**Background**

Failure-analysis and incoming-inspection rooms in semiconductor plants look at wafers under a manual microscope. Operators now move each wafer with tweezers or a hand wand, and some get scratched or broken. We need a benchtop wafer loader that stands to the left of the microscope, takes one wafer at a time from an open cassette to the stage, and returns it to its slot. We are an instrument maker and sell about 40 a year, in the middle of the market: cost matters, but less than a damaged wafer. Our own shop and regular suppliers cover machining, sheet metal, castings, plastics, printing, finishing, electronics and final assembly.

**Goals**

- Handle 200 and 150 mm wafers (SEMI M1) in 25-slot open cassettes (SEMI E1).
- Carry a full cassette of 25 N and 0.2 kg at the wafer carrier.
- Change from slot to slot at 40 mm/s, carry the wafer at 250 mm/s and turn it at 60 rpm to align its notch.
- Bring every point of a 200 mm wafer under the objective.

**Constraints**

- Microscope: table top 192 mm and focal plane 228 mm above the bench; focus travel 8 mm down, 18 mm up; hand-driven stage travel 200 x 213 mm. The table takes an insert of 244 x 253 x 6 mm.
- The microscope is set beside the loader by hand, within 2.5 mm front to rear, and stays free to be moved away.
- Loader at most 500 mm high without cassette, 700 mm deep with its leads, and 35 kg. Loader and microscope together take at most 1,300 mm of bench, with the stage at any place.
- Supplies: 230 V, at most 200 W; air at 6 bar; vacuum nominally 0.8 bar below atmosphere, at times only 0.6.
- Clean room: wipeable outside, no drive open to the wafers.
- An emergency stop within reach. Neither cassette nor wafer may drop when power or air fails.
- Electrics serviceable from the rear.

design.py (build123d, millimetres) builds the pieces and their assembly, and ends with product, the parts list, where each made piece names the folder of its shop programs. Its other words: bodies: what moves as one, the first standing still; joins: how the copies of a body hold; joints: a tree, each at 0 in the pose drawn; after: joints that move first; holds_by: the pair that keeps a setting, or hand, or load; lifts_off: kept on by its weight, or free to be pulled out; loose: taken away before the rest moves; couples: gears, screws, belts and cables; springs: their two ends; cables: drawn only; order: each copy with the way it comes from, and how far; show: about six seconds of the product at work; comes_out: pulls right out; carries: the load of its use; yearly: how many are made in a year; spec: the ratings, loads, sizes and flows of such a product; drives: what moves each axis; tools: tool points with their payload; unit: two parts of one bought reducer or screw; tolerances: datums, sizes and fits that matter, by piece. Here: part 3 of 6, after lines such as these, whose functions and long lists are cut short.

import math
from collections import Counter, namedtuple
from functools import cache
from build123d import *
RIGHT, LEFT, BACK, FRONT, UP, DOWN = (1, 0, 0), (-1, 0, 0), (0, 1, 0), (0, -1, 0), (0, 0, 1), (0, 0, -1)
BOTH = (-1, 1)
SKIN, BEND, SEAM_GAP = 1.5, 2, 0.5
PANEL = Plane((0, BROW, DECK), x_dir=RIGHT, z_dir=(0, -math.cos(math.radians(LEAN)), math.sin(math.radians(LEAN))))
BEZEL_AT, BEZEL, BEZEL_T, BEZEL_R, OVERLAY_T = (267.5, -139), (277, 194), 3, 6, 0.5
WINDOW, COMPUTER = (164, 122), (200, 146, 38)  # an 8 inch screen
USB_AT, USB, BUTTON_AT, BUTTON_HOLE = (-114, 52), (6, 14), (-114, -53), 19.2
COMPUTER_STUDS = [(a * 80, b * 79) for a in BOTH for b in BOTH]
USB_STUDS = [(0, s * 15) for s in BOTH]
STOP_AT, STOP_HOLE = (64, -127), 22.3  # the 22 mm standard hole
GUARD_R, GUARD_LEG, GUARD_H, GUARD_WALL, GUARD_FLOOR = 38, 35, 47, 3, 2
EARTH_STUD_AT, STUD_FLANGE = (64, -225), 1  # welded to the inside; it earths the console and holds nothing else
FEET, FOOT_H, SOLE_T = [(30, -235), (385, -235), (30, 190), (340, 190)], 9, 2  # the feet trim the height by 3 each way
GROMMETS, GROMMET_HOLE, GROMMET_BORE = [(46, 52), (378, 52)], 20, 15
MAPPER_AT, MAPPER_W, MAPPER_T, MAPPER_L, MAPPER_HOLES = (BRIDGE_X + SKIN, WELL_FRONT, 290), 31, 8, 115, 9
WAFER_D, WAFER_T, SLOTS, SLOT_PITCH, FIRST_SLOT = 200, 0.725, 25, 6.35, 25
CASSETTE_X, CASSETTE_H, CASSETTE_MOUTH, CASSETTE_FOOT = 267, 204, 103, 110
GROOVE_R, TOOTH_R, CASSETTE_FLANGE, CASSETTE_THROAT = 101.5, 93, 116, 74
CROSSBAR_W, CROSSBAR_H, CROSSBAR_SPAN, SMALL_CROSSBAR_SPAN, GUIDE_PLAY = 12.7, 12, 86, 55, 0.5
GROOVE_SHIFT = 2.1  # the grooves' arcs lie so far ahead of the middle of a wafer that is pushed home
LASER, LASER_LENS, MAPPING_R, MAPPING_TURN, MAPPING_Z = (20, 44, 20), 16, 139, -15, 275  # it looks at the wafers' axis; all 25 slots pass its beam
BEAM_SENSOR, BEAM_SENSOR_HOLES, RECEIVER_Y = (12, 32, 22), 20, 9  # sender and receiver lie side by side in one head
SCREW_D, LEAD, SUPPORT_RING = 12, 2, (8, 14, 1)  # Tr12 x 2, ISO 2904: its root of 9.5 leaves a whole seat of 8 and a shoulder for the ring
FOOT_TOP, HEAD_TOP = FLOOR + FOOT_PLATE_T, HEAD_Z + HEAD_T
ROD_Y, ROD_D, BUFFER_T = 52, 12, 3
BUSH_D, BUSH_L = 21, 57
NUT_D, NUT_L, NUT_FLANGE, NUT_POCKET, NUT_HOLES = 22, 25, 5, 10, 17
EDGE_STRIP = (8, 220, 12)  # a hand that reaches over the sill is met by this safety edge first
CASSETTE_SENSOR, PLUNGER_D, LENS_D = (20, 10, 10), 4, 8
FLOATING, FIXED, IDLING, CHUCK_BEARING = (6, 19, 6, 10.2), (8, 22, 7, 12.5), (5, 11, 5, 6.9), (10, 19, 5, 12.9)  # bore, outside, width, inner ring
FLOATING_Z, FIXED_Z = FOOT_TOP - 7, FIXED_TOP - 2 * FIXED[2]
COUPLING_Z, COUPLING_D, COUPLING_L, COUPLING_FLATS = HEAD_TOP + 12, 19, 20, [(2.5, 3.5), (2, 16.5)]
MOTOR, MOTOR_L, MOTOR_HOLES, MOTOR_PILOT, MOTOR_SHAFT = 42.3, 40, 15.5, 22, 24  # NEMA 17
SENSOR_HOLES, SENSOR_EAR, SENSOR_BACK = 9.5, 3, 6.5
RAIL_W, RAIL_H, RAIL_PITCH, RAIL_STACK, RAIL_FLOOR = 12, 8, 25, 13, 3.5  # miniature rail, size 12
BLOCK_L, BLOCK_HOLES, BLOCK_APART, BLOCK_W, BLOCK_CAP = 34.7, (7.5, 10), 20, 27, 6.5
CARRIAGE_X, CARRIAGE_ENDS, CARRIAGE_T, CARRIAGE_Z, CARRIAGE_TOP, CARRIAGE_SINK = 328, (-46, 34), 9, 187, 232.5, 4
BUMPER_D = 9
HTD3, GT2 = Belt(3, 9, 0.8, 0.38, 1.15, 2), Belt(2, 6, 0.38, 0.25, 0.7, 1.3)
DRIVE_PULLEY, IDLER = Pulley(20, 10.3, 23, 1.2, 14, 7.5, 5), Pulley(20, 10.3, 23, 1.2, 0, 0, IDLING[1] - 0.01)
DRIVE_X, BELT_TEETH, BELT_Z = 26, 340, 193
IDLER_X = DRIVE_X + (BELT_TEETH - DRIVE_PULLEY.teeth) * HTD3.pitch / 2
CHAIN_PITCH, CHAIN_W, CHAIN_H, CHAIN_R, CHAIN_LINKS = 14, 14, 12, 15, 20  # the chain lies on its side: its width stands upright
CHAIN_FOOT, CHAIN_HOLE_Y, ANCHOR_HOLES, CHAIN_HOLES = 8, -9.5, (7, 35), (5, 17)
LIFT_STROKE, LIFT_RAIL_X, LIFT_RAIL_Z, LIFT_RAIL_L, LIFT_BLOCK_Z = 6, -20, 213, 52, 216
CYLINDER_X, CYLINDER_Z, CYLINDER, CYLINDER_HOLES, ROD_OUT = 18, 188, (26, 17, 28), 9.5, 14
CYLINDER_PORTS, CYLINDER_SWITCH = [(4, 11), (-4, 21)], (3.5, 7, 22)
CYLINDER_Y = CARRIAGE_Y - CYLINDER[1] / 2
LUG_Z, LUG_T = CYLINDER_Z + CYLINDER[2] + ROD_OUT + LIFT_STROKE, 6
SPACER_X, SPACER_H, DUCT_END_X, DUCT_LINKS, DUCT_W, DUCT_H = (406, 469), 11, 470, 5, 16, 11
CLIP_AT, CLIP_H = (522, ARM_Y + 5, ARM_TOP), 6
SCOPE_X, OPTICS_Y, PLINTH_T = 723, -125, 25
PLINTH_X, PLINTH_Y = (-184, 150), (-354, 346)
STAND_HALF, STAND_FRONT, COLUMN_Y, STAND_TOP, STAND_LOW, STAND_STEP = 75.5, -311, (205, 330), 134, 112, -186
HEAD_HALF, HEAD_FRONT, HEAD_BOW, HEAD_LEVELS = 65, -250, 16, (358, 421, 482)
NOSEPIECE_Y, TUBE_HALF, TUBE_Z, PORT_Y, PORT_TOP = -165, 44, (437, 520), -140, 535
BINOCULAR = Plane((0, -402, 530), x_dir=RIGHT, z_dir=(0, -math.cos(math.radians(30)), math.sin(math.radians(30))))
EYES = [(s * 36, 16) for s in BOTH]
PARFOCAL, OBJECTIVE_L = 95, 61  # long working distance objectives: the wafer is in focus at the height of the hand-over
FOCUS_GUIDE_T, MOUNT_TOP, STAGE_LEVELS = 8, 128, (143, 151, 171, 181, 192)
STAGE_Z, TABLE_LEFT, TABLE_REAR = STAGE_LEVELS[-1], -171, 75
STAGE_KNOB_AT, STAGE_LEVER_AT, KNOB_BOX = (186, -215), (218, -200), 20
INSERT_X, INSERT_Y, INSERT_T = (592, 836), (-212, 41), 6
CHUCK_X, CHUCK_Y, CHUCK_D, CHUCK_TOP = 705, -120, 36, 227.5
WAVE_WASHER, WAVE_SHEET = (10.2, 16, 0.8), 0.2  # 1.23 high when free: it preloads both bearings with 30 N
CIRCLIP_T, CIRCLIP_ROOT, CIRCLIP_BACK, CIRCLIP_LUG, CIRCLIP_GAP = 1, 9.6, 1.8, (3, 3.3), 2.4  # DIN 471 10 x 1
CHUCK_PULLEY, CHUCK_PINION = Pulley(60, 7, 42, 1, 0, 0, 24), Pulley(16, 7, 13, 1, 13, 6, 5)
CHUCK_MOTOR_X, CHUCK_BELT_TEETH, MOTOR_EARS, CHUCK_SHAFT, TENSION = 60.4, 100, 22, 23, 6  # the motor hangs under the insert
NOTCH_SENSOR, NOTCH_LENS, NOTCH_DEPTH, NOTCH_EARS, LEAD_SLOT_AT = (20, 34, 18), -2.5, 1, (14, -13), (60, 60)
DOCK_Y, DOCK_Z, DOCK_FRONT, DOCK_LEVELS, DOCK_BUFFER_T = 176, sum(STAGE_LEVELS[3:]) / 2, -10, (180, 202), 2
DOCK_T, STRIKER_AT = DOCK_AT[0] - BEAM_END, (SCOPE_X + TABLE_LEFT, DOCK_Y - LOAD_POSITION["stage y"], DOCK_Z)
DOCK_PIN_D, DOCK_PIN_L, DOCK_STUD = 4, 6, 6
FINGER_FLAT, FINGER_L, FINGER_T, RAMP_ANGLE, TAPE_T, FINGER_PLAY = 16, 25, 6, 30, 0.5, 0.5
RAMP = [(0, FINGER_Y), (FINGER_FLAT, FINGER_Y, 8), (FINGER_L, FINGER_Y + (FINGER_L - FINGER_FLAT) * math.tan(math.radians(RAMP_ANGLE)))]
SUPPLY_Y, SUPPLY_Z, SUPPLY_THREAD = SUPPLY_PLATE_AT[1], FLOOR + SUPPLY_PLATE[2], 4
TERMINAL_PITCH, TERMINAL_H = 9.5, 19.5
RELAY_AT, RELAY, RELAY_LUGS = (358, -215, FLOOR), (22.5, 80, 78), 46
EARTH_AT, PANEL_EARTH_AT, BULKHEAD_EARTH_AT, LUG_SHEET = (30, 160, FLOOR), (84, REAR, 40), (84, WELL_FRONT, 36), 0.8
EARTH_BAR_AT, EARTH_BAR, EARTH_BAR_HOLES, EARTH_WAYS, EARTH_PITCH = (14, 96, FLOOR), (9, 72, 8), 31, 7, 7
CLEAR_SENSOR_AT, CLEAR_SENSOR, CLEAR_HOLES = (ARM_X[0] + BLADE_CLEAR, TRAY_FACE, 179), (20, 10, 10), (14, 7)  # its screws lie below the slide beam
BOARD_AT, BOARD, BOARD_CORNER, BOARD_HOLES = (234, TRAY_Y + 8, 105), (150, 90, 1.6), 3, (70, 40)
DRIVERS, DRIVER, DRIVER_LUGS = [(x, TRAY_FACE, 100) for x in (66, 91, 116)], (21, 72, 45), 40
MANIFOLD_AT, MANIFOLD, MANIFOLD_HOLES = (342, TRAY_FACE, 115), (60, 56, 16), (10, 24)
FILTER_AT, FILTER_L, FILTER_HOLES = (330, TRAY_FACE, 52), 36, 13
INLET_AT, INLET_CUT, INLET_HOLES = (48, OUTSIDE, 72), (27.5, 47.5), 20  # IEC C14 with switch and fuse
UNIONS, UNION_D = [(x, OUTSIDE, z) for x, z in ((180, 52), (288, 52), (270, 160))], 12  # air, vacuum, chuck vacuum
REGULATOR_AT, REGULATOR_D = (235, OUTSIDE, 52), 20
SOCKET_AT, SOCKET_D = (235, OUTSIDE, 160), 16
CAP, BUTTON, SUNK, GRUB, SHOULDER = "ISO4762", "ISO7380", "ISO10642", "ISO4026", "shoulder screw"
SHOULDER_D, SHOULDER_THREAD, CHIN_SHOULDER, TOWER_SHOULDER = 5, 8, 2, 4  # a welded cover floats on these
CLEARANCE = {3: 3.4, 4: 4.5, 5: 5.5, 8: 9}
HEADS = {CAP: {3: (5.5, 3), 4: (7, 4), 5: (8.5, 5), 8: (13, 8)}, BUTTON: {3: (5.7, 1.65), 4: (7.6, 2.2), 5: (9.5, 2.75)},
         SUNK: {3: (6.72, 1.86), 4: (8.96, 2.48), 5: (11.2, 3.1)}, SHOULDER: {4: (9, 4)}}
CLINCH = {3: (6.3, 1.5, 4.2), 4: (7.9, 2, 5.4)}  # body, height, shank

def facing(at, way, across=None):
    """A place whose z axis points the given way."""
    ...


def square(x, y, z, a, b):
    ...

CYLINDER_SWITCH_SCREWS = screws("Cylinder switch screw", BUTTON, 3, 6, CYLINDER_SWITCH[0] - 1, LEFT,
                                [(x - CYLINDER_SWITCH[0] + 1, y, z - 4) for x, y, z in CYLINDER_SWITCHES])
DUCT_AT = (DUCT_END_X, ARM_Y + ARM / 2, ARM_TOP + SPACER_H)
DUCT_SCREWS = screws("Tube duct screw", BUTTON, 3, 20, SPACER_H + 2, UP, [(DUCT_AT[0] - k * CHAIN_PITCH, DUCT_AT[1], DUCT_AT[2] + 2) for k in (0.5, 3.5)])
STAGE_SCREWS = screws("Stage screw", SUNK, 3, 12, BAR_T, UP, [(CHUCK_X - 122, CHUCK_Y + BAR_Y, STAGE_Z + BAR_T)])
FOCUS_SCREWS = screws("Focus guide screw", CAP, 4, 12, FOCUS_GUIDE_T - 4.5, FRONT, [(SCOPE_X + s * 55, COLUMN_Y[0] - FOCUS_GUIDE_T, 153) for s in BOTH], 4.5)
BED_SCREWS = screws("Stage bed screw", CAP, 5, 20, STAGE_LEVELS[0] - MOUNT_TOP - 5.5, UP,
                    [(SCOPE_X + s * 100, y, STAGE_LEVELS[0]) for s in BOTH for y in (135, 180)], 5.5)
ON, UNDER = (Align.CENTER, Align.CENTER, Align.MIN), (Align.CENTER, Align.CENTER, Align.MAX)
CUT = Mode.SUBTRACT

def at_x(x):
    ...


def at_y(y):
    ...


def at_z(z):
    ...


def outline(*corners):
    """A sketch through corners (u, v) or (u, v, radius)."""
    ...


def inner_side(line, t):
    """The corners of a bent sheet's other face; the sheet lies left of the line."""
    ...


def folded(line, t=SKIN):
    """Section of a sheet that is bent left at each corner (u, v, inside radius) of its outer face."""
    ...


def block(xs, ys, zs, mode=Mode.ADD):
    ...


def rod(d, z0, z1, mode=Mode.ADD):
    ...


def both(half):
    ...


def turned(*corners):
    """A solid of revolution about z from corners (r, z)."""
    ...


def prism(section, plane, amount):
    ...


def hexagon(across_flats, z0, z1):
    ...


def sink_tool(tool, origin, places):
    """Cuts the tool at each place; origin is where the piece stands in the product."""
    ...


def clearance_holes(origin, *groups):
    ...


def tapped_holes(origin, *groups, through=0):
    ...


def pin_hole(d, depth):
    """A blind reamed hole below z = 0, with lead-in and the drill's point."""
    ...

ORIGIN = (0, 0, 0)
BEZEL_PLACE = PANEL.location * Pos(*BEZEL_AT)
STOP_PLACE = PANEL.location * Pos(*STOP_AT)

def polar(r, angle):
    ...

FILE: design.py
def make_control_board():
    with BuildPart() as board:
        with BuildSketch():
            RectangleRounded(*BOARD[:2], BOARD_CORNER)
            with GridLocations(2 * BOARD_HOLES[0], 2 * BOARD_HOLES[1], 2, 2):
                Circle(1.6, mode=CUT)
        extrude(amount=BOARD[2])
    return board.part


# ================================================================ standard parts
@cache
def make_screw(kind, m, length):
    d, h = HEADS[kind][m] if kind != GRUB else (m, 0)
    tip = [(m / 2, 0.12 * m - length), (0.38 * m, -length), (0, -length)]
    head = {CAP: [(0, h), (d / 2 - 0.1 * m, h), (d / 2, h - 0.1 * m), (d / 2, 0), (m / 2, 0)],
            BUTTON: [(0, h), (0.3 * d, h, 0.4 * d), (d / 2, 0.2 * h), (d / 2, 0), (m / 2, 0)],
            SUNK: [(0, 0), (d / 2, 0), (m / 2, -h)], GRUB: [(0, 0), (m / 2, 0)],
            SHOULDER: [(0, h), (d / 2, h, 0.5), (d / 2, 0), (SHOULDER_D / 2, 0), *[(r, SHOULDER_THREAD - length) for r in (SHOULDER_D / 2, m / 2)]]}[kind]
    with BuildPart() as screw:
        add(turned(*head, *tip))
        add(hexagon((0.75 if kind == CAP else 0.6 if kind != GRUB else 0.5) * m, head[0][1] - 0.4 * m, head[0][1]), mode=CUT)
    return screw.part


def screw(group):
    return make_screw(group.kind, group.m, group.length)


def make_nut(d, across_flats, height):
    with BuildPart() as nut:
        add(hexagon(across_flats, 0, height))
        rod(d, 0, height, CUT)
    return nut.part


def make_ring(bore, outside, height):
    with BuildPart() as ring:
        rod(outside, 0, height)
        rod(bore, 0, height, CUT)
    return ring.part


def make_pin(d, length, lead):
    with BuildPart() as pin:
        rod(d, 0, length)
        chamfer(pin.edges().filter_by(GeomType.CIRCLE), lead)
    return pin.part


def make_stud():
    return turned((0, 0), (1.5, 0), (1.5, 9.65), (1.15, 10), (0, 10))


def make_weld_stud():
    return turned((0, 0), (2.75, 0), (2.75, STUD_FLANGE), (2, STUD_FLANGE), (2, 9.6), (1.6, 10), (0, 10))


def make_clinch_nut(m):
    body, height, shank = CLINCH[m]
    return turned((m / 2, -0.9), (shank / 2, -0.9), (shank / 2, 0), (body / 2, 0), (body / 2, height), (m / 2, height))


def make_inner_ring(bearing):
    return make_ring(bearing[0], bearing[3], bearing[2])


def make_outer_ring(bearing):
    _, outside, width, inner = bearing
    r, race, gap = outside / 2, outside * 0.44, inner / 2 + 0.015
    return turned((gap, 0.3), (race, 0.3), (race, 0), (r, 0), (r, width), (race, width), (race, width - 0.3), (gap, width - 0.3))


def make_e_clip():
    with BuildPart() as clip:
        add(make_ring(4, 9, 0.7))
        add(prism(outline((0, 1.6), (1.2, 1.6), (5, 2), (5, -2), (1.2, -1.6), (0, -1.6)), at_z(0), 0.7), mode=CUT)
    return clip.part


def make_circlip():
    root, (lug_w, lug_h) = CIRCLIP_ROOT / 2, CIRCLIP_LUG
    with BuildPart() as clip:
        with BuildSketch():
            with Locations((0, 0.2 * CIRCLIP_BACK)):
                Circle(root + 0.8 * CIRCLIP_BACK)  # off centre: the ring thins towards its lugs
            Rectangle(CIRCLIP_GAP + 2 * lug_w, root + lug_h, align=(Align.CENTER, Align.MAX))
            Circle(root + lug_h, mode=Mode.INTERSECT)
            Circle(root, mode=CUT)
            Rectangle(CIRCLIP_GAP, root + lug_h, align=(Align.CENTER, Align.MAX), mode=CUT)
            with Locations(*[(s * (CIRCLIP_GAP + lug_w) / 2, -6) for s in BOTH]):
                Circle(0.75, mode=CUT)  # for the pliers
        extrude(amount=CIRCLIP_T)
    return clip.part


def make_wave_washer():  # three waves, at its working height
    *diameters, height = WAVE_WASHER
    wave = (height - WAVE_SHEET) / 2
    rims = [Edge.make_spline([(*polar(d / 2, angle), wave + polar(wave, 3 * angle)[0]) for angle in range(0, 360, 10)], periodic=True) for d in diameters]
    with BuildPart() as washer:
        extrude(Face.make_surface_from_curves(*rims), amount=WAVE_SHEET, dir=UP)
    return washer.part


def make_o_ring(bore, cord=1):
    with BuildPart() as ring:
        Torus((bore + cord) / 2, cord / 2)
    return ring.part


def make_pillar(m, across_flats, length, stud=0):
    with BuildPart() as pillar:
        add(hexagon(across_flats, 0, length))
        rod(m, length - 10 if stud else 0, length, CUT)
        if stud:
            rod(m, -stud, 0)
    return pillar.part


def make_levelling_foot():
    with BuildPart() as foot:
        add(turned((0, SOLE_T), (12.5, SOLE_T), (12.5, 4, 1.5), (9, 4), (8, 6), (0, 6)))
        add(hexagon(14, 6, FOOT_H))
        rod(8, FOOT_H, FOOT_H + 25)
    return foot.part


def make_foot_sole():
    return turned((0, 0), (12.5, 0), (12.5, SOLE_T), (0, SOLE_T))


def make_grommet():
    r, bore = GROMMET_HOLE / 2, GROMMET_BORE / 2
    return turned((bore, 2, 0.4), (r + 2.5, 2, 0.8), (r + 2.5, 0), (r, 0), (r, -SKIN), (r + 0.8, -SKIN), (r - 0.5, -SKIN - 3), (bore, -SKIN - 3, 0.4))


def make_ring_terminal(m):
    with BuildPart() as terminal:
        rod(8.5, 0, LUG_SHEET)
        block((0, 8), both(1.7), (0, LUG_SHEET))
        with Locations(facing((7, 0, 2.4), RIGHT)):
            rod(4.8, 0, 11)
        rod(m + 0.3, 0, LUG_SHEET, CUT)
    return terminal.part


def make_earth_bar():
    width, _, height = EARTH_BAR
    with BuildPart() as bar:
        Box(*EARTH_BAR, align=ON)
        with GridLocations(0, 2 * EARTH_BAR_HOLES, 1, 2):
            rod(CLEARANCE[4], 0, height, CUT)
        with GridLocations(0, EARTH_PITCH, 1, EARTH_WAYS):
            rod(5.5, height, height + 3)  # clamping screws
            with Locations(facing((0, 0, 5), RIGHT)):
                rod(3.5, 0, width, CUT)
    return bar.part


def make_docking_pin():
    return turned((0, -DOCK_STUD), (1.5, -DOCK_STUD), (1.5, 0), (DOCK_PIN_D / 2, 0), (DOCK_PIN_D / 2, 2), (0.5, DOCK_PIN_L), (0, DOCK_PIN_L))


def make_ramp_tape():
    z0, z1 = [z - DOCK_Z for z in DOCK_LEVELS]
    with BuildPart() as tape:
        add(prism(folded(inner_side(RAMP, -TAPE_T), TAPE_T), at_z(z0), z1 - z0))
    return tape.part


def make_stage_buffer():
    with BuildPart() as pad:
        block((-DOCK_T, 0), (DOCK_FRONT - DOCK_BUFFER_T, DOCK_FRONT), [z - DOCK_Z for z in DOCK_LEVELS])
    return pad.part


# ================================================================ bought drive parts
def make_motor_case(encoder=False):
    with BuildPart() as case:
        Box(MOTOR, MOTOR, MOTOR_L, align=UNDER)
        chamfer(case.edges().filter_by(Axis.Z), 4.5)
        rod(MOTOR_PILOT, 0, 2)
        block((MOTOR / 2, MOTOR / 2 + 5), both(8), (1 - MOTOR_L, 8 - MOTOR_L))  # keyed socket
        if encoder:
            rod(36, -MOTOR_L - 15, -MOTOR_L)
        rod(5.2, -7, 2, CUT)
        with Locations(*square(0, 0, 0, MOTOR_HOLES, MOTOR_HOLES)):
            rod(3, -4.5, 0, CUT)
    return case.part


def make_motor_shaft(length=MOTOR_SHAFT, flat=15):
    with BuildPart() as shaft:
        rod(5, -6.8, length)
        chamfer(shaft.edges().group_by(Axis.Z)[-1], 0.3)
        block(both(3), (2, 3), (length - flat, length), CUT)
    return shaft.part


def make_chuck_motor_case():
    with BuildPart() as case:
        rod(36, -12.5, 0)
        with BuildSketch():
            SlotCenterToCenter(2 * MOTOR_EARS, 8, rotation=90)
            with GridLocations(0, 2 * MOTOR_EARS, 1, 2):
                Circle(1.5, mode=CUT)
        extrude(amount=-SENSOR_EAR)
        rod(5.2, -7, 0, CUT)
    return case.part


def make_lead_screw():
    z0, crest, shoulder = FLOATING_Z, SCREW_D / 2, FIXED_Z - SUPPORT_RING[2]
    steps = [(3, z0), (3, FOOT_TOP + 0.5), (crest, FOOT_TOP + 0.5), (crest, shoulder), (4, shoulder), (4, COUPLING_Z - 0.5), (3, COUPLING_Z - 0.5),
             (3, COUPLING_Z + 9)]
    with BuildPart() as spindle:
        add(turned((0, 0), *[(r, z - z0) for r, z in steps], (0, steps[-1][1] - z0)))
        block(both(3), (COUPLING_FLATS[0][0], 3), (COUPLING_Z - z0, COUPLING_Z + 9 - z0), CUT)
    return spindle.part


def make_lead_nut():
    with BuildPart() as nut:
        with BuildSketch():
            Circle(NUT_HOLES + 6)
            Rectangle(30, 60, mode=Mode.INTERSECT)
            with GridLocations(0, 2 * NUT_HOLES, 1, 2):
                Circle(CLEARANCE[4] / 2, mode=CUT)
        extrude(amount=-NUT_FLANGE)
        rod(NUT_D, 0, NUT_L - NUT_FLANGE)
        rod(SCREW_D + 0.1, -NUT_FLANGE, NUT_L, CUT)
    return nut.part


def make_coupling():
    with BuildPart() as coupling:
        rod(COUPLING_D, 0, COUPLING_L)
        for z in (7, 9, 11, 13):  # the beam's cuts
            add(turned((6, z - 0.3), (10, z - 0.3), (10, z + 0.3), (6, z + 0.3)), mode=CUT)
        rod(6, 0, COUPLING_L / 2, CUT)
        rod(5, 0, COUPLING_L, CUT)
        with Locations(*[facing((0, 0, z), BACK) for _, z in COUPLING_FLATS]):
            rod(3, 0, COUPLING_D, CUT)
    return coupling.part


def make_ball_bush():
    with BuildPart() as bush:
        add(make_pin(BUSH_D, BUSH_L, 0.4))
        for z in (5.5, BUSH_L - 6.8):
            add(turned((10, z), (11, z), (11, z + 1.3), (10, z + 1.3)), mode=CUT)
        rod(ROD_D + 0.04, 0, BUSH_L, CUT)
    return bush.part


def rail_bar(length, play=0):
    w, waist, h = RAIL_W / 2 + play, 5 + play, RAIL_H
    half = [(w, -play), (w, 3.6), (waist, 4.6), (waist, 5.4), (w, 6.4), (w, h + play)]
    return prism(outline(*half, *[(-y, z) for y, z in reversed(half)]), at_x(-length / 2), length)


def make_rail(length):
    with BuildPart() as rail:
        add(rail_bar(length))
        with GridLocations(RAIL_PITCH, 0, (length - 10) // RAIL_PITCH + 1, 1):
            rod(3.5, 0, RAIL_H, CUT)
            rod(6, RAIL_FLOOR, RAIL_H, CUT)
    return rail.part


def make_rail_block(length=BLOCK_L, holes=BLOCK_HOLES):
    with BuildPart() as carriage:
        block(both(length / 2 - BLOCK_CAP), both(BLOCK_W / 2), (3, RAIL_STACK))
        block(both(length / 2), both(13.1), (3, RAIL_STACK - 0.5))
        add(rail_bar(length, 0.15), mode=CUT)
        with Locations(*square(0, 0, RAIL_STACK, *holes)):
            rod(3, -3.5, 0, CUT)
    return carriage.part


def make_bumper():
    with BuildPart() as bumper:
        rod(BUMPER_D, 0, 11)
        fillet(bumper.edges().group_by(Axis.Z)[-1], 1)
        rod(3, -6, 0)
    return bumper.part


def belt_point(belt, wheels, apart, s, h):
    """The point s along the loop, clockwise from the top of the first wheel, and h outside the pitch line."""
    r1, r2 = [wheel.teeth * belt.pitch / (2 * math.pi) for wheel in wheels]
    a = math.asin((r1 - r2) / apart)
    run, wrap = apart * math.cos(a), r2 * (math.pi - 2 * a)
    if s < run:
        return (r1 + h) * math.sin(a) + s * math.cos(a), (r1 + h) * math.cos(a) - s * math.sin(a)
    if s < run + wrap:
        x, y = polar(r2 + h, math.degrees(math.pi / 2 - a - (s - run) / r2))
        return apart + x, y
    if (s := s - run - wrap) < run:
        return apart + (r2 + h) * math.sin(a) - s * math.cos(a), -(r2 + h) * math.cos(a) - s * math.sin(a)
    return polar(r1 + h, math.degrees(a - math.pi / 2 - (s - run) / r1))


SLIDE_LOOP = (HTD3, (DRIVE_PULLEY, IDLER), IDLER_X - DRIVE_X)
CHUCK_LOOP = (GT2, (CHUCK_PULLEY, CHUCK_PINION), CHUCK_MOTOR_X)


def make_belt(loop, teeth):
    belt, wheels, apart = loop
    flank = [(-0.45 * belt.root, 0), (-0.25 * belt.root, belt.tooth), (0.25 * belt.root, belt.tooth), (0.45 * belt.root, 0)]
    inside = [belt_point(*loop, (k + 0.5) * belt.pitch + u, -belt.land - depth) for k in range(teeth) for u, depth in flank]
    r1, r2 = [wheel.teeth * belt.pitch / (2 * math.pi) + belt.back for wheel in wheels]
    lean = 90 - math.degrees(math.asin((r1 - r2) / apart))
    (x1, y1), (x2, y2) = polar(r1, lean), polar(r2, lean)
    with BuildLine() as back:
        Line((x1, y1), (apart + x2, y2))
        ThreePointArc((apart + x2, y2), (apart + r2, 0), (apart + x2, -y2))
        Line((apart + x2, -y2), (x1, -y1))
        ThreePointArc((x1, -y1), (-r1, 0), (x1, y1))
    with BuildPart() as band:
        extrude(Face(back.wire(), [Wire.make_polygon(inside)]).moved(Pos(0, 0, -belt.width / 2)), amount=belt.width, dir=UP)
    return band.part


def make_pulley(loop, which, teeth):
    """The first or second wheel of a loop of so many teeth; the belt's middle lies on z = 0, the hub below it."""
    belt, wheels, apart = loop
    wheel = wheels[which]
    x, y = belt_point(*loop, (teeth - 0.5 if which == 0 else apart // belt.pitch + 1.5) * belt.pitch, 0)  # a tooth of the belt on this wheel
    r, half = wheel.teeth * belt.pitch / (2 * math.pi) - belt.land, wheel.face / 2
    with BuildPart() as pulley:
        with BuildSketch():
            Circle(r)
            with PolarLocations(r, wheel.teeth, math.degrees(math.atan2(y, x - which * apart))):
                Rectangle(2 * belt.tooth + 0.2, belt.root, mode=CUT)
        extrude(amount=half, both=True)
        for s in BOTH:
            rod(wheel.flange, s * half, s * (half + wheel.lip))
        if wheel.hub:
            rod(wheel.hub, -half - wheel.lip - wheel.hub_l, -half)
            with Locations(facing((0, 0, set_screw_z(wheel)), BACK)):
                rod(3, 0, wheel.hub, CUT)
        rod(wheel.bore, -20, 20, CUT)
        if wheel is IDLER:  # the land between the two bearings
            land = half + wheel.lip - IDLING[2]
            add(turned((4.7, -land), (6, -land), (6, land), (4.7, land)))
    return pulley.part


def set_screw_z(wheel):
    return -wheel.face / 2 - wheel.lip - wheel.hub_l / 2


CYLINDER_AT, PISTON_Z = (CARRIAGE_X + CYLINDER_X, CYLINDER_Y, CYLINDER_Z), 14


def make_cylinder_body():
    w, d, h = CYLINDER
    with BuildPart() as body:
        Box(w, d, h, align=ON)
        rod(12.1, PISTON_Z - LIFT_STROKE, PISTON_Z + 6, CUT)
        rod(6.1, PISTON_Z, h, CUT)
        with Locations(*[facing((s * CYLINDER_HOLES, -d / 2, 5), BACK) for s in BOTH]):
            rod(CLEARANCE[3], 0, d, CUT)
            rod(6, 0, 3, CUT)
        with Locations(*[facing((w / 2, y, z), LEFT) for y, z in CYLINDER_PORTS]):
            rod(5, 0, 4, CUT)
        tapped_holes(CYLINDER_AT, CYLINDER_SWITCH_SCREWS, through=4.5)
    return body.part


def make_piston():
    top = LUG_Z - CYLINDER_Z
    with BuildPart() as piston:
        rod(12, PISTON_Z, PISTON_Z + 6)
        rod(6, PISTON_Z, top)
        rod(3, top - 8, top, CUT)
    return piston.part


def make_cylinder_switch():
    t, w, h = CYLINDER_SWITCH
    with BuildPart() as switch:
        block((-t, 0), both(w / 2), (-h, -8))
        block((1 - t, 0), both(w / 2), (-8, 0))
        with Locations(facing((0, 0, -4), LEFT)):
            rod(CLEARANCE[3], 0, t, CUT)
    return switch.part


def make_restrictor():
    with BuildPart() as elbow:
        rod(5, -3.5, 0)
        add(hexagon(7, 0, 2.5))
        rod(7, 2.5, 11)
        rod(4, 11, 14)  # the needle's knob
        with Locations(facing((0, 0, 6.7), BACK)):
            rod(6.6, 0, 9)
    return elbow.part


ELBOW_AXIS, ELBOW_REACH, BARB_Z = 12, 18.5, 9


def make_elbow_stud():
    with BuildPart() as stud:
        add(hexagon(8, 0, 4))
        rod(5, -4, 0)
        rod(4.5, 4, 8)
        rod(2.5, -4, 8, CUT)
    return stud.part


def make_elbow_body():
    with BuildPart() as body:
        rod(10.5, 4.1, ELBOW_AXIS)
        with Locations(facing((0, 0, ELBOW_AXIS), RIGHT)):
            Sphere(5.2)
            rod(10.3, 0, ELBOW_REACH - 2.2)
            rod(2.5, 0, ELBOW_REACH, CUT)
            rod(4.2, 3.5, ELBOW_REACH, CUT)
            rod(5.9, 11, ELBOW_REACH, CUT)
        rod(4.5, 4, 8, CUT)
        rod(2.5, 4, ELBOW_AXIS, CUT)
    return body.part


def make_elbow_collar():
    with BuildPart() as collar:
        with Locations(facing((0, 0, ELBOW_AXIS), RIGHT)):
            rod(5.9, 11, ELBOW_REACH)
            rod(9.5, ELBOW_REACH - 2, ELBOW_REACH)
            rod(4.2, 11, ELBOW_REACH, CUT)
    return collar.part


def make_barb_elbow():
    with BuildPart() as elbow:
        rod(5, -4, 0)
        add(hexagon(7, 0, 3))
        rod(6, 3, BARB_Z + 3)
        with Locations(facing((0, 0, BARB_Z), BACK)):
            rod(3, 0, 10)
            rod(1.8, 0, 10, CUT)
        rod(2.5, -4, BARB_Z + 1, CUT)
    return elbow.part


def make_chain_end(links, holes):
    """The links' pins stand upright; a foot at the side takes the screws."""
    length = links * CHAIN_PITCH
    with BuildPart() as chain:
        block((-length, 0), both(CHAIN_H / 2), (0, CHAIN_W))
        block((-length, 0), both(CHAIN_H / 2 - 1), (1.5, CHAIN_W - 1.5), CUT)
        with Locations((-length / 2, 0)), GridLocations(CHAIN_PITCH, 0, links, 1):
            block(both(4), both(CHAIN_H / 2), (2, CHAIN_W - 1.5), CUT)  # between the crossbars
        block((-holes[-1] - 5, 0), (-CHAIN_H / 2 - CHAIN_FOOT, -CHAIN_H / 2), (0, 2))
        with Locations(*[(-back, CHAIN_HOLE_Y) for back in holes]):
            rod(CLEARANCE[3], 0, 2, CUT)
    return chain.part


def make_tube_duct():
    length = DUCT_LINKS * CHAIN_PITCH
    with BuildPart() as duct:
        block((-length, 0), both(DUCT_W / 2), (0, DUCT_H))
        block((-length, 0), both(DUCT_W / 2 - 1.5), (2, DUCT_H - 1), CUT)
        with Locations((-length / 2, 0)), GridLocations(CHAIN_PITCH, 0, DUCT_LINKS, 1):
            block(both(4), both(DUCT_W / 2 - 1.5), (2, DUCT_H), CUT)
            block(both(3), both(DUCT_W / 2), (4, DUCT_H - 3), CUT)
        clearance_holes(DUCT_AT, DUCT_SCREWS)
    return duct.part


def make_tube_clip():
    with BuildPart() as clip:
        block(both(4), (-4, 12), (0, 2))
        add(prism(outline((-4, 0), (4, 0), (4, CLIP_H + 4, 3), (-4, CLIP_H + 4, 3)), at_x(-4), 8))
        with Locations(facing((-4, 0, CLIP_H), RIGHT)):
            rod(4.2, 0, 8, CUT)
        with Locations((0, 8)):
            rod(CLEARANCE[3], 0, 2, CUT)
    return clip.part


def ears(points, t=SENSOR_EAR, m=3, width=7):
    """A mounting strip on z = 0 through two screw holes."""
    with BuildSketch() as strip:
        SlotCenterPoint((Vector(points[0]) + Vector(points[1])) / 2, points[0], width)
        with Locations(*points):
            Circle(CLEARANCE[m] / 2, mode=CUT)
    return prism(strip.sketch, at_z(0), t)


def make_upright_slot_sensor():
    with BuildPart() as sensor:
        add(ears([(s * SENSOR_HOLES, 0) for s in BOTH]))
        block(both(6.5), both(3.5), (0, 12))
        block(both(2.5), both(3.5), (SENSOR_EAR, 12), CUT)
    return sensor.part


def make_lying_slot_sensor():
    with BuildPart() as sensor:
        add(ears([(s * SENSOR_HOLES, SENSOR_BACK) for s in BOTH]))
        block(both(3.5), (-9, 2 * SENSOR_BACK), (0, 13))
        block(both(3.5), (-9, 0), (3, 8), CUT)
    return sensor.part


def make_sensor(size, holes, *lenses):
    """A sensor in a box on z = 0, with two screw holes and its lenses (place, way)."""
    with BuildPart() as sensor:
        add(ears(holes))
        Box(*size, align=ON)
        for lens in lenses:
            with Locations(facing(*lens)):
                rod(LENS_D, -1, 0, CUT)
    return sensor.part


def make_mapping_laser():
    lens = (-LASER[0] / 2, -LASER_LENS, MAPPER_AT[2] - MAPPING_Z)
    return make_sensor(LASER, [(0, s * (LASER[1] / 2 + 4)) for s in BOTH], (lens, LEFT))


def make_protrusion_sensor():
    return make_sensor(BEAM_SENSOR, [(0, s * BEAM_SENSOR_HOLES) for s in BOTH], *[((0, y, BEAM_SENSOR[2]), UP) for y in (0, RECEIVER_Y)])


def make_cassette_sensor(reach):
    with BuildPart() as sensor:
        add(make_sensor(CASSETTE_SENSOR, [(s * 14, 0) for s in BOTH]))
        rod(PLUNGER_D, -reach, 0)
    return sensor.part


def make_clear_sensor():
    return make_sensor(CLEAR_SENSOR, [(s * CLEAR_HOLES[0], CLEAR_HOLES[1]) for s in BOTH], ((0, -CLEAR_SENSOR[1] / 2, CLEAR_SENSOR[2] / 2), FRONT))


def make_safety_edge():
    width, length, height = EDGE_STRIP
    return prism(outline((-width / 2, 0), (-width / 2, -height, 3), (width / 2, -height, 3), (width / 2, 0)), at_y(length / 2), length)


def make_notch_bracket():
    half, (x, y) = NOTCH_SENSOR[0] / 2, NOTCH_EARS
    with BuildPart() as bracket:
        add(ears([(s * x, y) for s in BOTH]))
        block((-half - 1, -half), (y - 4, y + 12), (0, 15))
        with Locations(facing((0, y + 2, 9.5), RIGHT)):  # the screw through the sensor
            rod(2, -half, half)
            rod(3.8, half, half + 1.2)
    return bracket.part


def make_notch_sensor():
    with BuildPart() as sensor:
        Box(*NOTCH_SENSOR, align=ON)
        fillet(sensor.edges().filter_by(Axis.Z), 1)
        add(make_notch_bracket(), mode=CUT)
        block(both(11), (-18, -16.5), (8.5, 9.5), CUT)
        with Locations((NOTCH_LENS, 0, NOTCH_SENSOR[2])):
            rod(LENS_D, -1, 0, CUT)
    return sensor.part


def make_supply(supply):
    (length, width, height), pitch = supply.size, TERMINAL_PITCH
    with BuildPart() as case:
        block((17 - length / 2, length / 2), both(width / 2), (0, height))
        block(both(length / 2), both(width / 2), (0, SUPPLY_THREAD + 1))
        block((2 - length / 2, 17 - length / 2), (width / 2 - 3 - supply.terminals * pitch, width / 2 - 3), (0, 17))
        with Locations(*[(9 - length / 2, width / 2 - 3 - (k + 0.5) * pitch) for k in range(supply.terminals)]):
            rod(6.5, 17, TERMINAL_H)
        with Locations((8.5, 0)), GridLocations(10, 0, length // 10 - 4, 1):
            block(both(2), both(width / 2 - 12), (height - 1, height), CUT)  # vents
        with Locations(*square(0, 0, 0, *supply.holes)):
            rod(3, 0, SUPPLY_THREAD, CUT)
    return case.part


def make_relay():
    with BuildPart() as relay:
        add(ears([(0, s * RELAY_LUGS) for s in BOTH], 2, 4, 10))
        Box(*RELAY, align=ON)
        for s in BOTH:  # terminal steps
            block(both(RELAY[0] / 2), (s * 26, s * RELAY[1] / 2), (RELAY[2] - 14, RELAY[2]), CUT)
    return relay.part


DRIVER_PLUG = 8


def make_driver():
    with BuildPart() as driver:
        add(ears([(0, s * DRIVER_LUGS) for s in BOTH]))
        Box(*DRIVER, align=ON)
        block(both(4), both(30), (DRIVER[2], DRIVER[2] + DRIVER_PLUG))
    return driver.part

def make_manifold():
    with BuildPart() as manifold:
        Box(*MANIFOLD, align=ON)
        with Locations(*[(s * MANIFOLD_HOLES[0], -s * MANIFOLD_HOLES[1]) for s in BOTH]):
            rod(CLEARANCE[3], 0, MANIFOLD[2], CUT)
    return manifold.part


def make_valve(height):
    with BuildPart() as valve:
        Box(10, 40, height, align=ON)
        chamfer(valve.edges().group_by(Axis.Z)[-1], 1)
    return valve.part


def make_filter():
    with BuildPart() as body:
        add(ears([(0, s * FILTER_HOLES) for s in BOTH]))
        with Locations(facing((0, 0, 10), RIGHT)):
            rod(16, *both(FILTER_L / 2))
    return body.part


def make_union(tube):
    with BuildPart() as union:
        add(hexagon(14, 0, 4))
        rod(UNION_D, -18, 10)
        rod(tube + 0.1, -18, 10, CUT)
    return union.part


def make_regulator():
    with BuildPart() as regulator:
        block(both(13), both(13), (-50, -SKIN))
        rod(REGULATOR_D, -SKIN, 6)
        rod(18, 6, 22)  # knob
    return regulator.part


def make_stage_socket():
    with BuildPart() as socket:
        rod(19, 0, 2)
        rod(SOCKET_D, -14, 8)
        rod(12.5, 1, 8, CUT)
    return socket.part


def make_stage_plug():
    return turned((0, 1), (6.25, 1), (6.25, 8), (9, 8), (9, 22), (5, 32), (0, 32))


def make_inlet():
    with BuildPart() as inlet:
        with BuildSketch():
            RectangleRounded(31, 51.5, 2)
            SlotCenterToCenter(2 * INLET_HOLES, 10)
        extrude(amount=3)
        with BuildSketch():
            RectangleRounded(INLET_CUT[0] - 0.4, INLET_CUT[1] - 0.4, 2.3)
        extrude(amount=-24)
        add(prism(outline((-12.3, -21.8), (12.3, -21.8), (12.3, -10.2), (7.3, -5.2), (-7.3, -5.2), (-12.3, -10.2)), at_z(3), -16.5), mode=CUT)
        with Locations((-7, -15.5), (7, -15.5), (0, -11.5)):
            block(both(1), both(2), (-14, 1.5))
            block(both(0.4), both(2.4), (-32, -24))
        block(both(12), (-3.5, 4), (3, 3.5))  # fuse drawer
        add(prism(outline((-9, 3), (9, 3), (9, 4), (0, 4.5), (-9, 7)), at_y(20), 12))  # rocker
        with Locations(*[(s * INLET_HOLES, 0, 3) for s in BOTH]):
            CounterSinkHole(CLEARANCE[3] / 2, HEADS[SUNK][3][0] / 2, 3, 90)
    return inlet.part


def make_computer():
    with BuildPart() as computer:
        Box(*COMPUTER, align=UNDER)
        with BuildSketch():
            RectangleRounded(180, 170, 3)
            with Locations(*COMPUTER_STUDS):
                Circle(2, mode=CUT)
        extrude(amount=-SKIN)
    return computer.part


def make_screen():
    with BuildPart() as glass:
        Box(WINDOW[0] - 1, WINDOW[1] - 1, BEZEL_T, align=ON)
    return glass.part


def make_usb_socket():
    with BuildPart() as socket:
        with Locations((0, 0, -SKIN)):
            add(ears(USB_STUDS, SKIN))
        block(both(5), both(9), (-22, 0))
        block(both(USB[0] / 2), both(USB[1] / 2), (0, BEZEL_T + OVERLAY_T))
        block(both(2.55), both(6.25), (-5, BEZEL_T + OVERLAY_T), CUT)  # USB type A
        block((-1.9, 0), both(5.5), (-5, BEZEL_T))
    return socket.part


def make_power_button():
    return turned((0, 3.8), (4, 3.8, 14), (7.25, 2.3), (7.25, 1.6), (7.6, 1.6), (7.6, 2), (10.2, 2), (11, 1.2), (11, 0), (9.5, 0), (9.5, -16), (8.5, -16),
                  (8.5, -30), (0, -30))


def make_stop_guard():
    def arch(r, leg):
        with BuildSketch() as face:
            Circle(r)
            Rectangle(2 * r, 2 * r, align=(Align.CENTER, Align.MAX), mode=CUT)
            Rectangle(2 * r, leg, align=(Align.CENTER, Align.MAX))
        return face.sketch

    with BuildPart() as guard:
        extrude(arch(GUARD_R, GUARD_LEG), amount=GUARD_H, dir=UP)
        add(prism(arch(GUARD_R - GUARD_WALL, GUARD_LEG), at_z(GUARD_FLOOR), GUARD_H), mode=CUT)
        fillet(guard.edges().group_by(Axis.Z)[-1].filter_by(lambda e: e.length > 2 * GUARD_WALL), 1.2)
        rod(STOP_HOLE, 0, GUARD_FLOOR, CUT)
    return guard.part


def make_stop_body():
    return turned((0, 4), (9.1, 4), (9.1, 11), (14.75, 11, 1.2), (14.75, 0), (11, 0), (11, -13), (0, -13))


def make_stop_head():
    with BuildPart() as head:
        add(turned((0, 4), (9.1, 4), (9.1, 20), (20, 20, 1.5), (20, 39, 9.5), (0, 39)))
        with BuildSketch(at_z(39)):  # arrow for the release
            SlotArc(Edge.make_circle(10, start_angle=155, end_angle=410), 1.6)
            add(outline(polar(10, 130), polar(12.2, 158), polar(7.8, 158)))
        extrude(amount=-0.7, mode=CUT)
    return head.part


def make_stop_contacts():
    with BuildPart() as contacts:
        block(both(14.75), both(14.75), (-19, -13))
        with GridLocations(10, 0, 2, 1):
            block(both(4.85), both(19), (-47, -19))
    return contacts.part


# ================================================================ wafers and their cassette
def make_wafer():
    with BuildPart() as wafer:
        rod(WAFER_D, 0, WAFER_T)
        with Locations((-WAFER_D / 2, 0)):
            Box(1.4, 1.4, 2, rotation=(0, 0, 45), mode=CUT)  # the notch
    return wafer.part


def cassette_band(inner, outer, mouth):
    """Both side walls between two radii: straight at the mouth, curved round the wafers behind it."""
    with BuildSketch() as band:
        Circle(outer)
        Rectangle(mouth, 2 * outer, align=(Align.MIN, Align.CENTER))
        with Locations((GROOVE_SHIFT, 0)):
            Circle(inner, mode=CUT)
            Rectangle(2 * outer, 2 * inner, align=(Align.MIN, Align.CENTER), mode=CUT)
        Rectangle(4 * outer, 2 * CASSETTE_THROAT, mode=CUT)
        with Locations((mouth, 0)):
            Rectangle(outer, 4 * outer, align=(Align.MIN, Align.CENTER), mode=CUT)
    return band.sketch


def make_cassette():
    wall, top, gap = GROOVE_R + 2.5, CASSETTE_H - 3, 4.3
    with BuildPart() as cassette:
        extrude(cassette_band(GROOVE_R, wall, CASSETTE_MOUTH), amount=top, dir=UP)
        tooth = prism(cassette_band(TOOTH_R, GROOVE_R + 1, CASSETTE_MOUTH - 18), at_z(0), gap - SLOT_PITCH)
        rib = prism(cassette_band(GROOVE_R + 1, wall + 2.5, CASSETTE_MOUTH), at_z(0), gap - 1)
        with Locations(*[(0, 0, FIRST_SLOT + k * SLOT_PITCH) for k in range(SLOTS)]):
            add(tooth)
            add(rib)
        for s in BOTH:
            block((CASSETTE_MOUTH - 3, CASSETTE_MOUTH), (s * GROOVE_R, s * CASSETTE_FLANGE), (0, CASSETTE_H))
            block((-CASSETTE_FOOT, -70), (s * CASSETTE_THROAT, s * (CASSETTE_THROAT + 4)), (0, CASSETTE_H))
            block((-45, 60), (s * CROSSBAR_SPAN, s * (TOOTH_R + 0.5)), (0, CROSSBAR_H))
            block((-10, 60), (s * CROSSBAR_SPAN, s * wall), (0, CROSSBAR_H))
        block(both(CROSSBAR_W / 2), both(CROSSBAR_SPAN), (0, CROSSBAR_H))
        with Locations((-CASSETTE_FOOT, 0, CASSETTE_H / 2)):  # centre notches of the feet
            Box(9, 2 * CASSETTE_FLANGE, 9, rotation=(0, 45, 0), mode=CUT)
        for side, reach, mode in ((-1, 4, Mode.ADD), (1, -3, CUT)):  # pins and holes, which mate with a second cassette
            with Locations(*[facing((CASSETTE_MOUTH, side * (CASSETTE_FLANGE - 6), z), RIGHT) for z in (15, CASSETTE_H - 15)]):
                rod(4, 0, reach, mode)
        with BuildSketch(at_z(top)):
            Circle(wall + 2.5)
            Rectangle(CASSETTE_MOUTH, 2 * wall + 5, align=(Align.MIN, Align.CENTER))
            Rectangle(90, 2 * CASSETTE_THROAT + 8, align=(Align.MAX, Align.CENTER))
            rim = [(-40, wall - 6), (12, CASSETTE_FLANGE), (CASSETTE_MOUTH, CASSETTE_FLANGE)]
            add(outline(*[(x, -y) for x, y in rim], *reversed(rim)))
            with Locations((CASSETTE_MOUTH - 12, 0)):
                Rectangle(CASSETTE_MOUTH, 2 * TOOTH_R, align=(Align.MIN, Align.CENTER), mode=CUT)
            with Locations((-90, 0)):
                Rectangle(CASSETTE_FOOT, 2 * CASSETTE_THROAT, align=(Align.MAX, Align.CENTER), mode=CUT)
        extrude(amount=3)
        leg = [(62, CASSETTE_H), (38, CASSETTE_H + 16, 4)], [(36, CASSETTE_H + 12, 2), (36, CASSETTE_H)]
        mirrored = [[(-y, *rest) for y, *rest in reversed(side)] for side in leg]
        add(prism(outline(*leg[0], *mirrored[0], *mirrored[1], *leg[1]), at_x(33), 24))  # handle
        block((33, 57), both(1.5), (CASSETTE_H, CASSETTE_H + 12))  # its web
    return cassette.part


# ================================================================ the microscope, a bought unit
SCOPE_AT = (SCOPE_X, 0, 0)


def make_microscope_base():
    with BuildPart() as base:
        block(PLINTH_X, PLINTH_Y, (0, PLINTH_T))
        chamfer(base.edges().group_by(Axis.Z)[-1] + base.edges().filter_by(Axis.Z), 1.5)
    return base.part


def bowed(half, front, bow, rear):
    with BuildSketch() as plan:
        with BuildLine():
            ThreePointArc((-half, front), (0, front - bow), (half, front))
            Polyline((half, front), (half, rear), (-half, rear), (-half, front))
        make_face()
    return plan.sketch


def microscope_arm():
    with BuildPart() as arm:
        for z, bow in zip(HEAD_LEVELS, (HEAD_BOW, 2)):
            with BuildSketch(at_z(z)):
                add(bowed(HEAD_HALF, HEAD_FRONT, bow, COLUMN_Y[0]))
        loft()
    return arm.part


STAND_BUTTONS = [(-59, 77), (-59, 57), (8, 48), (31, 48), (54, 48)]
STAND_WHEELS, STAND_SCREWS = [(s * 57, STAND_TOP - 8) for s in BOTH], [(s * 58.5, PLINTH_T + 4) for s in BOTH]


def make_microscope_stand():
    under, seam, top = HEAD_LEVELS
    with BuildPart() as stand:
        add(prism(outline((STAND_FRONT, PLINTH_T), (COLUMN_Y[1], PLINTH_T), (COLUMN_Y[1], seam, 30), (COLUMN_Y[0], seam), (COLUMN_Y[0], STAND_LOW),
                          (STAND_STEP, STAND_LOW), (STAND_STEP, STAND_TOP), (STAND_FRONT, STAND_TOP, 3)), at_x(-STAND_HALF), 2 * STAND_HALF))
        add(microscope_arm())
        add(prism(bowed(HEAD_HALF - 1, HEAD_FRONT + 4, HEAD_BOW - 2, COLUMN_Y[0]), at_z(under), -7))
        block(both(HEAD_HALF - 1), (HEAD_FRONT + 1, COLUMN_Y[0] - 6), (seam, seam + 1))
        add(prism(outline((HEAD_FRONT, seam + 1), (COLUMN_Y[0] - 5, seam + 1), (COLUMN_Y[0] - 5, top, 10), (HEAD_FRONT, top, 6)), at_x(-HEAD_HALF),
                  2 * HEAD_HALF))
        add(prism(bowed(TUBE_HALF, HEAD_FRONT, 14, HEAD_FRONT + 5), at_z(TUBE_Z[0]), -5))
        block(both(TUBE_HALF + 1.5), (HEAD_FRONT, PORT_Y + 42), (TUBE_Z[0], top), CUT)
        add(prism(outline((-18, under - 2), (-18, 304, 9), (18, 304, 9), (18, under - 2)), at_y(HEAD_FRONT + 12), 4))  # shield of the nosepiece
        for s in BOTH:  # seams of the front cover
            block((s * (STAND_HALF - 4.5), s * (STAND_HALF - 3.7)), (STAND_FRONT, STAND_FRONT + 1), (PLINTH_T, STAND_TOP), CUT)
        with Locations((0, HEAD_FRONT, seam)), GridLocations(2 * HEAD_HALF - 5, 0, 2, 1):  # notches at the ends of the head's seam
            block(both(2), (0, 4), (0, 2.5), CUT)
        with BuildSketch(at_x(HEAD_HALF)):  # seam of the head's side cover
            SlotCenterPoint((HEAD_FRONT + 8, seam + 19), (HEAD_FRONT + 3, seam + 5), 1.5)
        extrude(amount=-1, mode=CUT)
        with Locations(*[(x, STAND_FRONT, z) for x, z in STAND_WHEELS]):
            block(both(3), (0, 22), both(9), CUT)
        tapped_holes(SCOPE_AT, FOCUS_SCREWS)
    return stand.part


def make_microscope_strip():
    with BuildPart() as strip:
        add(microscope_arm().moved(Pos(0, -0.8, 0)))
        add(prism(outline((-46, HEAD_LEVELS[0]), (46, HEAD_LEVELS[0]), (46, 385, 5), (-46, 385, 5)), at_y(HEAD_FRONT), 2 * HEAD_BOW), mode=Mode.INTERSECT)
        add(microscope_arm(), mode=CUT)
        block(both(39), (HEAD_FRONT - 2 * HEAD_BOW, HEAD_FRONT), (364, 370), CUT)  # window
    return strip.part


def make_microscope_button():
    return turned((0, 0), (5, 0), (5, 2), (3.8, 2), (3.8, 4, 1), (0, 4))


def make_microscope_thumbwheel():
    with BuildPart() as wheel:
        add(prism(outline((0.5, -9, 3), (22, -9), (22, 7.5), (0.5, 7.5, 3)), at_x(-3), 6))
    return wheel.part


def make_microscope_screw():
    with BuildPart() as head:
        add(turned((0, 0), (3, 0), (3, 1.2, 1), (0, 1.2)))
        for angle in (45, -45):
            with Locations((0, 0, 0.4)):
                Box(4, 0.8, 1, rotation=(0, 0, angle), align=ON, mode=CUT)
    return head.part


def make_focus_knob(reach):
    with BuildPart() as knob:
        add(turned((0, 0), (31, 0), (31, 12, 2), (27, 12), (27, 42, 5), (18, 42), (16.5, reach, 3), (0, reach)))
        with PolarLocations(27, 24):
            block((-1, 1.5), both(1.6), (15, 37))
    return knob.part


NOSEPIECE_Z, OBJECTIVE_Z = 322, CHUCK_TOP + WAFER_T + PARFOCAL


def make_nosepiece_ring():
    with BuildPart() as ring:
        add(turned((HEAD_HALF - 8, 0), (HEAD_HALF - 1, 0), (HEAD_HALF + 1, 14), (HEAD_HALF - 8, 14)))
    return ring.part


def make_nosepiece():
    seat_z, top = OBJECTIVE_Z - NOSEPIECE_Z, HEAD_LEVELS[0] - 7 - NOSEPIECE_Z
    return turned((0, seat_z), (40, seat_z), (HEAD_HALF - 8, 4), (HEAD_HALF - 8, 14), (HEAD_HALF - 11, top), (0, top))


def make_objective():
    return turned((0, 0), (16, 0), (16, -34), (15.4, -34), (15.4, -35), (16, -35), (16, 4 - OBJECTIVE_L), (13, -OBJECTIVE_L), (5, -OBJECTIVE_L),
                  (5, 1 - OBJECTIVE_L), (0, 1 - OBJECTIVE_L))


WING = [(11, -19), (61, 3, 6), (63, 13, 6), (56, 28, 8), (16, 32, 4), (12, 22), (11, 0)]
SEAM_W, WING_SEAM_X, WING_SEAM_Z, HINGE_SEAM_Z = 0.6, 28, -10, -42
EYE_PLATE = [(62, 13, 3), (60, 7, 3), (34, -8, 3), (22, -3), (21.5, 9), (14, 22), (16.5, 31, 3), (55.5, 27, 6)]


def binocular_wing(side):
    (x0, y0), (x1, y1, _) = WING[:2]
    under = lambda x: y0 + (y1 - y0) * (x - x0) / (x1 - x0)
    with BuildPart() as wing:
        add(prism(outline(*[(side * x, *rest) for x, *rest in WING]), at_z(-68), 64))
        for end, length in ((WING_SEAM_X + SEAM_W, 68 + WING_SEAM_Z), (x1, SEAM_W)):  # seams of the prism's cover
            groove = [(side * x, under(x) + depth) for x, depth in ((WING_SEAM_X, -1), (end, -1), (end, SEAM_W), (WING_SEAM_X, SEAM_W))]
            add(prism(outline(*groove), at_z(WING_SEAM_Z), -length), mode=CUT)
    return wing.part


def make_binocular_tube():
    with BuildPart() as tube:
        add(prism(bowed(TUBE_HALF, HEAD_FRONT - 6, 12, PORT_Y + 40), at_z(TUBE_Z[0]), TUBE_Z[1] - TUBE_Z[0]))
        fillet(tube.edges().group_by(Axis.Z)[-1], 5)
        with BuildSketch(at_z(TUBE_Z[0] + 5)):  # seam of the bottom plate
            add(bowed(TUBE_HALF + 1, HEAD_FRONT - 7, 12, PORT_Y + 41))
            add(bowed(TUBE_HALF - SEAM_W, HEAD_FRONT - 6 + SEAM_W, 12, PORT_Y + 40 - SEAM_W), mode=CUT)
        extrude(amount=SEAM_W, mode=CUT)
        add(prism(outline((HEAD_FRONT - 5, TUBE_Z[0] + 9), (HEAD_FRONT - 5, TUBE_Z[1]), (-312, TUBE_Z[1], 5), (-340, 472, 10)), at_x(1 - TUBE_HALF),
                  2 * TUBE_HALF - 2))  # nose
        with Locations((0, PORT_Y)):
            rod(48, TUBE_Z[1], PORT_TOP)
            rod(52, PORT_TOP - 8, PORT_TOP)
            with Locations(Rot(0, 0, -30) * facing((0, -26, PORT_TOP - 4), FRONT)):  # the camera's clamping screw, sunk in the ring
                rod(4, -1, 0, CUT)
                add(hexagon(2, -3, 0), mode=CUT)
        with Locations(BINOCULAR.location):
            rod(42, -4, 0)  # dial for the eyes' distance
            rod(36, -68, -4)
            rod(52, -90, -68)
            with Locations((0, 0, HINGE_SEAM_Z)):  # between the hinge's knuckles
                add(make_ring(36 - 2 * SEAM_W, 37, SEAM_W), mode=CUT)
            for s in BOTH:
                add(binocular_wing(s))
        with BuildSketch(BINOCULAR):
            with PolarLocations(17, 5, 74, 50, endpoint=True):
                Rectangle(7, 0.6)
        extrude(amount=-0.4, mode=CUT)
    return tube.part


def make_eyepiece(side):
    with BuildPart() as eyepiece:
        add(prism(outline(*[(side * (x - EYES[1][0]), y - EYES[1][1], *radius) for x, y, *radius in EYE_PLATE]), at_z(-4), 2))
        add(turned((0, -2), (14.5, -2), (14.5, 22), (17, 24), (17, 42), (16.3, 42), (16.3, 44), (18.5, 44), (18.5, 66, 2), (14, 66), (10.5, 61), (10.5, 59),
                   (0, 59)))
        with Locations(*[(side * x, y) for x, y in ((19.5, -3), (-5, -19), (-16, 10))]):
            rod(5, -2, -0.8)
            add(hexagon(2, -2, -0.8), mode=CUT)
        with PolarLocations(14.5, 2, -90 + 19 * side - 10, 20, endpoint=True):  # slots of the tongue that grips the eyepiece
            block(both(1), both(0.6), (14, 21), CUT)
    return eyepiece.part


def make_eye_lens():
    return turned((0, 0), (10.5, 0), (10.5, 1), (0, 2.2))


def make_port_cap():
    return turned((0, 0), (26.5, 0), (26.5, 2.5, 1), (14, 3), (14, 4), (0, 4))


def make_diaphragm_lever(reach):
    return turned((0, 0), (2, 0), (2, reach - 9), (4.5, reach - 9), (5, reach, 1), (0, reach))


def make_column_knob():
    return turned((0, 0), (8, 0), (8, 5, 3), (0, 5))


MOUNT_Y = (STAND_STEP + 6, COLUMN_Y[0] - FOCUS_GUIDE_T)


def make_focus_mount():
    with BuildPart() as mount:
        for s in BOTH:
            add(prism(outline((s * 125, MOUNT_TOP), (s * 109, 92, 6), (s * (STAND_HALF + 2), 92), (s * (STAND_HALF + 2), MOUNT_TOP)), at_y(MOUNT_Y[1]),
                      MOUNT_Y[1] - MOUNT_Y[0]))
        block(both(STAND_HALF + 2), MOUNT_Y, (MOUNT_TOP - 6, MOUNT_TOP))
        tapped_holes(SCOPE_AT, BED_SCREWS)
    return mount.part


def make_focus_guide():
    with BuildPart() as guide:
        block(both(STAND_HALF), (MOUNT_Y[1], COLUMN_Y[0]), (STAND_LOW, STAGE_LEVELS[2]))
        clearance_holes(SCOPE_AT, FOCUS_SCREWS)
    return guide.part


BED_Y, BED_SEAM, BED_CHAMFER = (-320, 120), (79.6, 80.4), 5


def make_stage_bed():
    z0, z1 = STAGE_LEVELS[:2]
    with BuildPart() as bed:
        block(both(127), (MOUNT_Y[0], MOUNT_Y[1] - 2), (MOUNT_TOP, z0))
        block((-94, 174), BED_Y, (z0, z1))
        chamfer(bed.edges().filter_by(Axis.Z).group_by(Axis.Y)[0], BED_CHAMFER)
        block((168, 174), (BED_Y[0] + BED_CHAMFER, BED_Y[1]), (z1, z1 + 3))  # rack
        block((154, 168), BED_Y, (z1 - 0.5, z1), CUT)  # track beside it
        with Locations((164, -297)):
            rod(2.5, z0, z1, CUT)
        block(BED_SEAM, BED_Y, (z1 - SEAM_W, z1), CUT)
        block(BED_SEAM, (BED_Y[0], BED_Y[0] + SEAM_W), (z0, z1), CUT)
        clearance_holes(SCOPE_AT, BED_SCREWS)
    return bed.part


KNOB_TOP = STAGE_LEVELS[1] - KNOB_BOX
KNOB_PLACE, LEVER_PLACE = Pos(*STAGE_KNOB_AT, KNOB_TOP), Pos(*STAGE_LEVER_AT, STAGE_LEVELS[0])


def make_stage_saddle():
    z0, z1 = STAGE_LEVELS[1:3]
    with BuildPart() as saddle:
        block((-94, 166), (-235, 60), (z0, z1))
        block((-119, 196), (-233, 58), (z0 + 5, z1))
        block((176, STAGE_LEVER_AT[0]), (-240, -180), (KNOB_TOP, z1))  # housing of the knobs' pinions
        for x0, x1 in ((-90, 92), (97, 150)):  # guide rails
            block((x0, x1), (-238, -235), (z0 + 3, z0 + 12))
        with Locations(*[facing((x, -236.5, z0 + z), way) for x, way in ((-90, LEFT), (92, RIGHT)) for z in (5, 10)]):  # their end screws
            rod(2.6, 0, 2)
        with Locations(KNOB_PLACE):
            rod(12, 0, 12, CUT)
        with Locations(LEVER_PLACE * facing(ORIGIN, LEFT)):
            rod(6, 0, 10, CUT)
        with Locations(facing((186, -240, 142), BACK)):
            rod(6, 0, 1.5, CUT)
    return saddle.part


def make_stage_knob():
    return turned((0, 10), (6, 10), (6, 0), (9, 0), (9, -46), (20, -46, 1.5), (20, -73, 1.5), (14, -73), (14, -77), (17.5, -77, 1.5), (17.5, -103, 1.5),
                  (0, -103))


def make_stage_lever():
    with BuildPart() as lever:
        with Locations(facing(ORIGIN, RIGHT)):
            rod(6, -8, 0)
            rod(9, 0, 14)
        with Locations(Pos(10, 0, 0) * Rot(0, 4, 0)):
            rod(6.5, -96, 0)
    return lever.part


def make_stage_table():
    z0, z1, z2 = STAGE_LEVELS[2:]
    (x0, x1), (y0, y1) = [x - SCOPE_X for x in INSERT_X], INSERT_Y
    with BuildPart() as table:
        add(prism(outline((TABLE_LEFT, -250, 8), (294, -250, 8), (294, -165, 8), (202, -165, 8), (202, TABLE_REAR, 8), (TABLE_LEFT, TABLE_REAR, 8)),
                  at_z(z1), z2 - z1))
        block((-158, 180), (-243, -222), (z0, z1))
        block((-20, 180), (52, 70), (z0, z1))
        block((x0 - 0.2, x1 + 0.2), (y0 - 0.2, y1 + 0.2), (z2 - INSERT_T, z2), CUT)
        block((x0 + 8, x1 - 8), (y0 + 8, y1 - 8), (z1, z2), CUT)
        with BuildSketch(at_z(z2)):  # finger notches at the insert's corners
            with Locations((x0 - 5, y0 + 8), (x1 - 7, y0 - 5), (x1 + 3, y1 - 10), (x0 + 7, y1 + 4)):
                SlotOverall(22, 14)
        extrude(amount=-INSERT_T, mode=CUT)
        for d, y, xs in ((4, -176, (263, 285)), (8, -238, (268, 285))):
            with Locations(*[(x, y) for x in xs]):
                rod(d, z1, z2, CUT)
        tapped_holes(SCOPE_AT, STAGE_SCREWS, through=z2 - z1)
        sink_tool(pin_hole(7, DOCK_PIN_L), SCOPE_AT, [facing(STRIKER_AT, LEFT)])  # room for the docking pin
    return table.part


# ================================================================ assembly
SCOPE = Pos(SCOPE_AT)
ON_BEZEL = BEZEL_PLACE * Pos(0, 0, BEZEL_T + OVERLAY_T)
ON_GUARD = STOP_PLACE * Pos(0, 0, GUARD_FLOOR)
BEHIND = Rot(180, 0, 0)
BASE_EARTH, PANEL_EARTH, BULKHEAD_EARTH = facing(EARTH_AT, UP, FRONT), facing(PANEL_EARTH_AT, FRONT, LEFT), facing(BULKHEAD_EARTH_AT, BACK, LEFT)
EARTH_STUD = PANEL.location * Pos(*EARTH_STUD_AT, -SKIN) * BEHIND * Rot(0, 0, 180)
CONSOLE_EARTH = EARTH_STUD * Pos(0, 0, STUD_FLANGE)
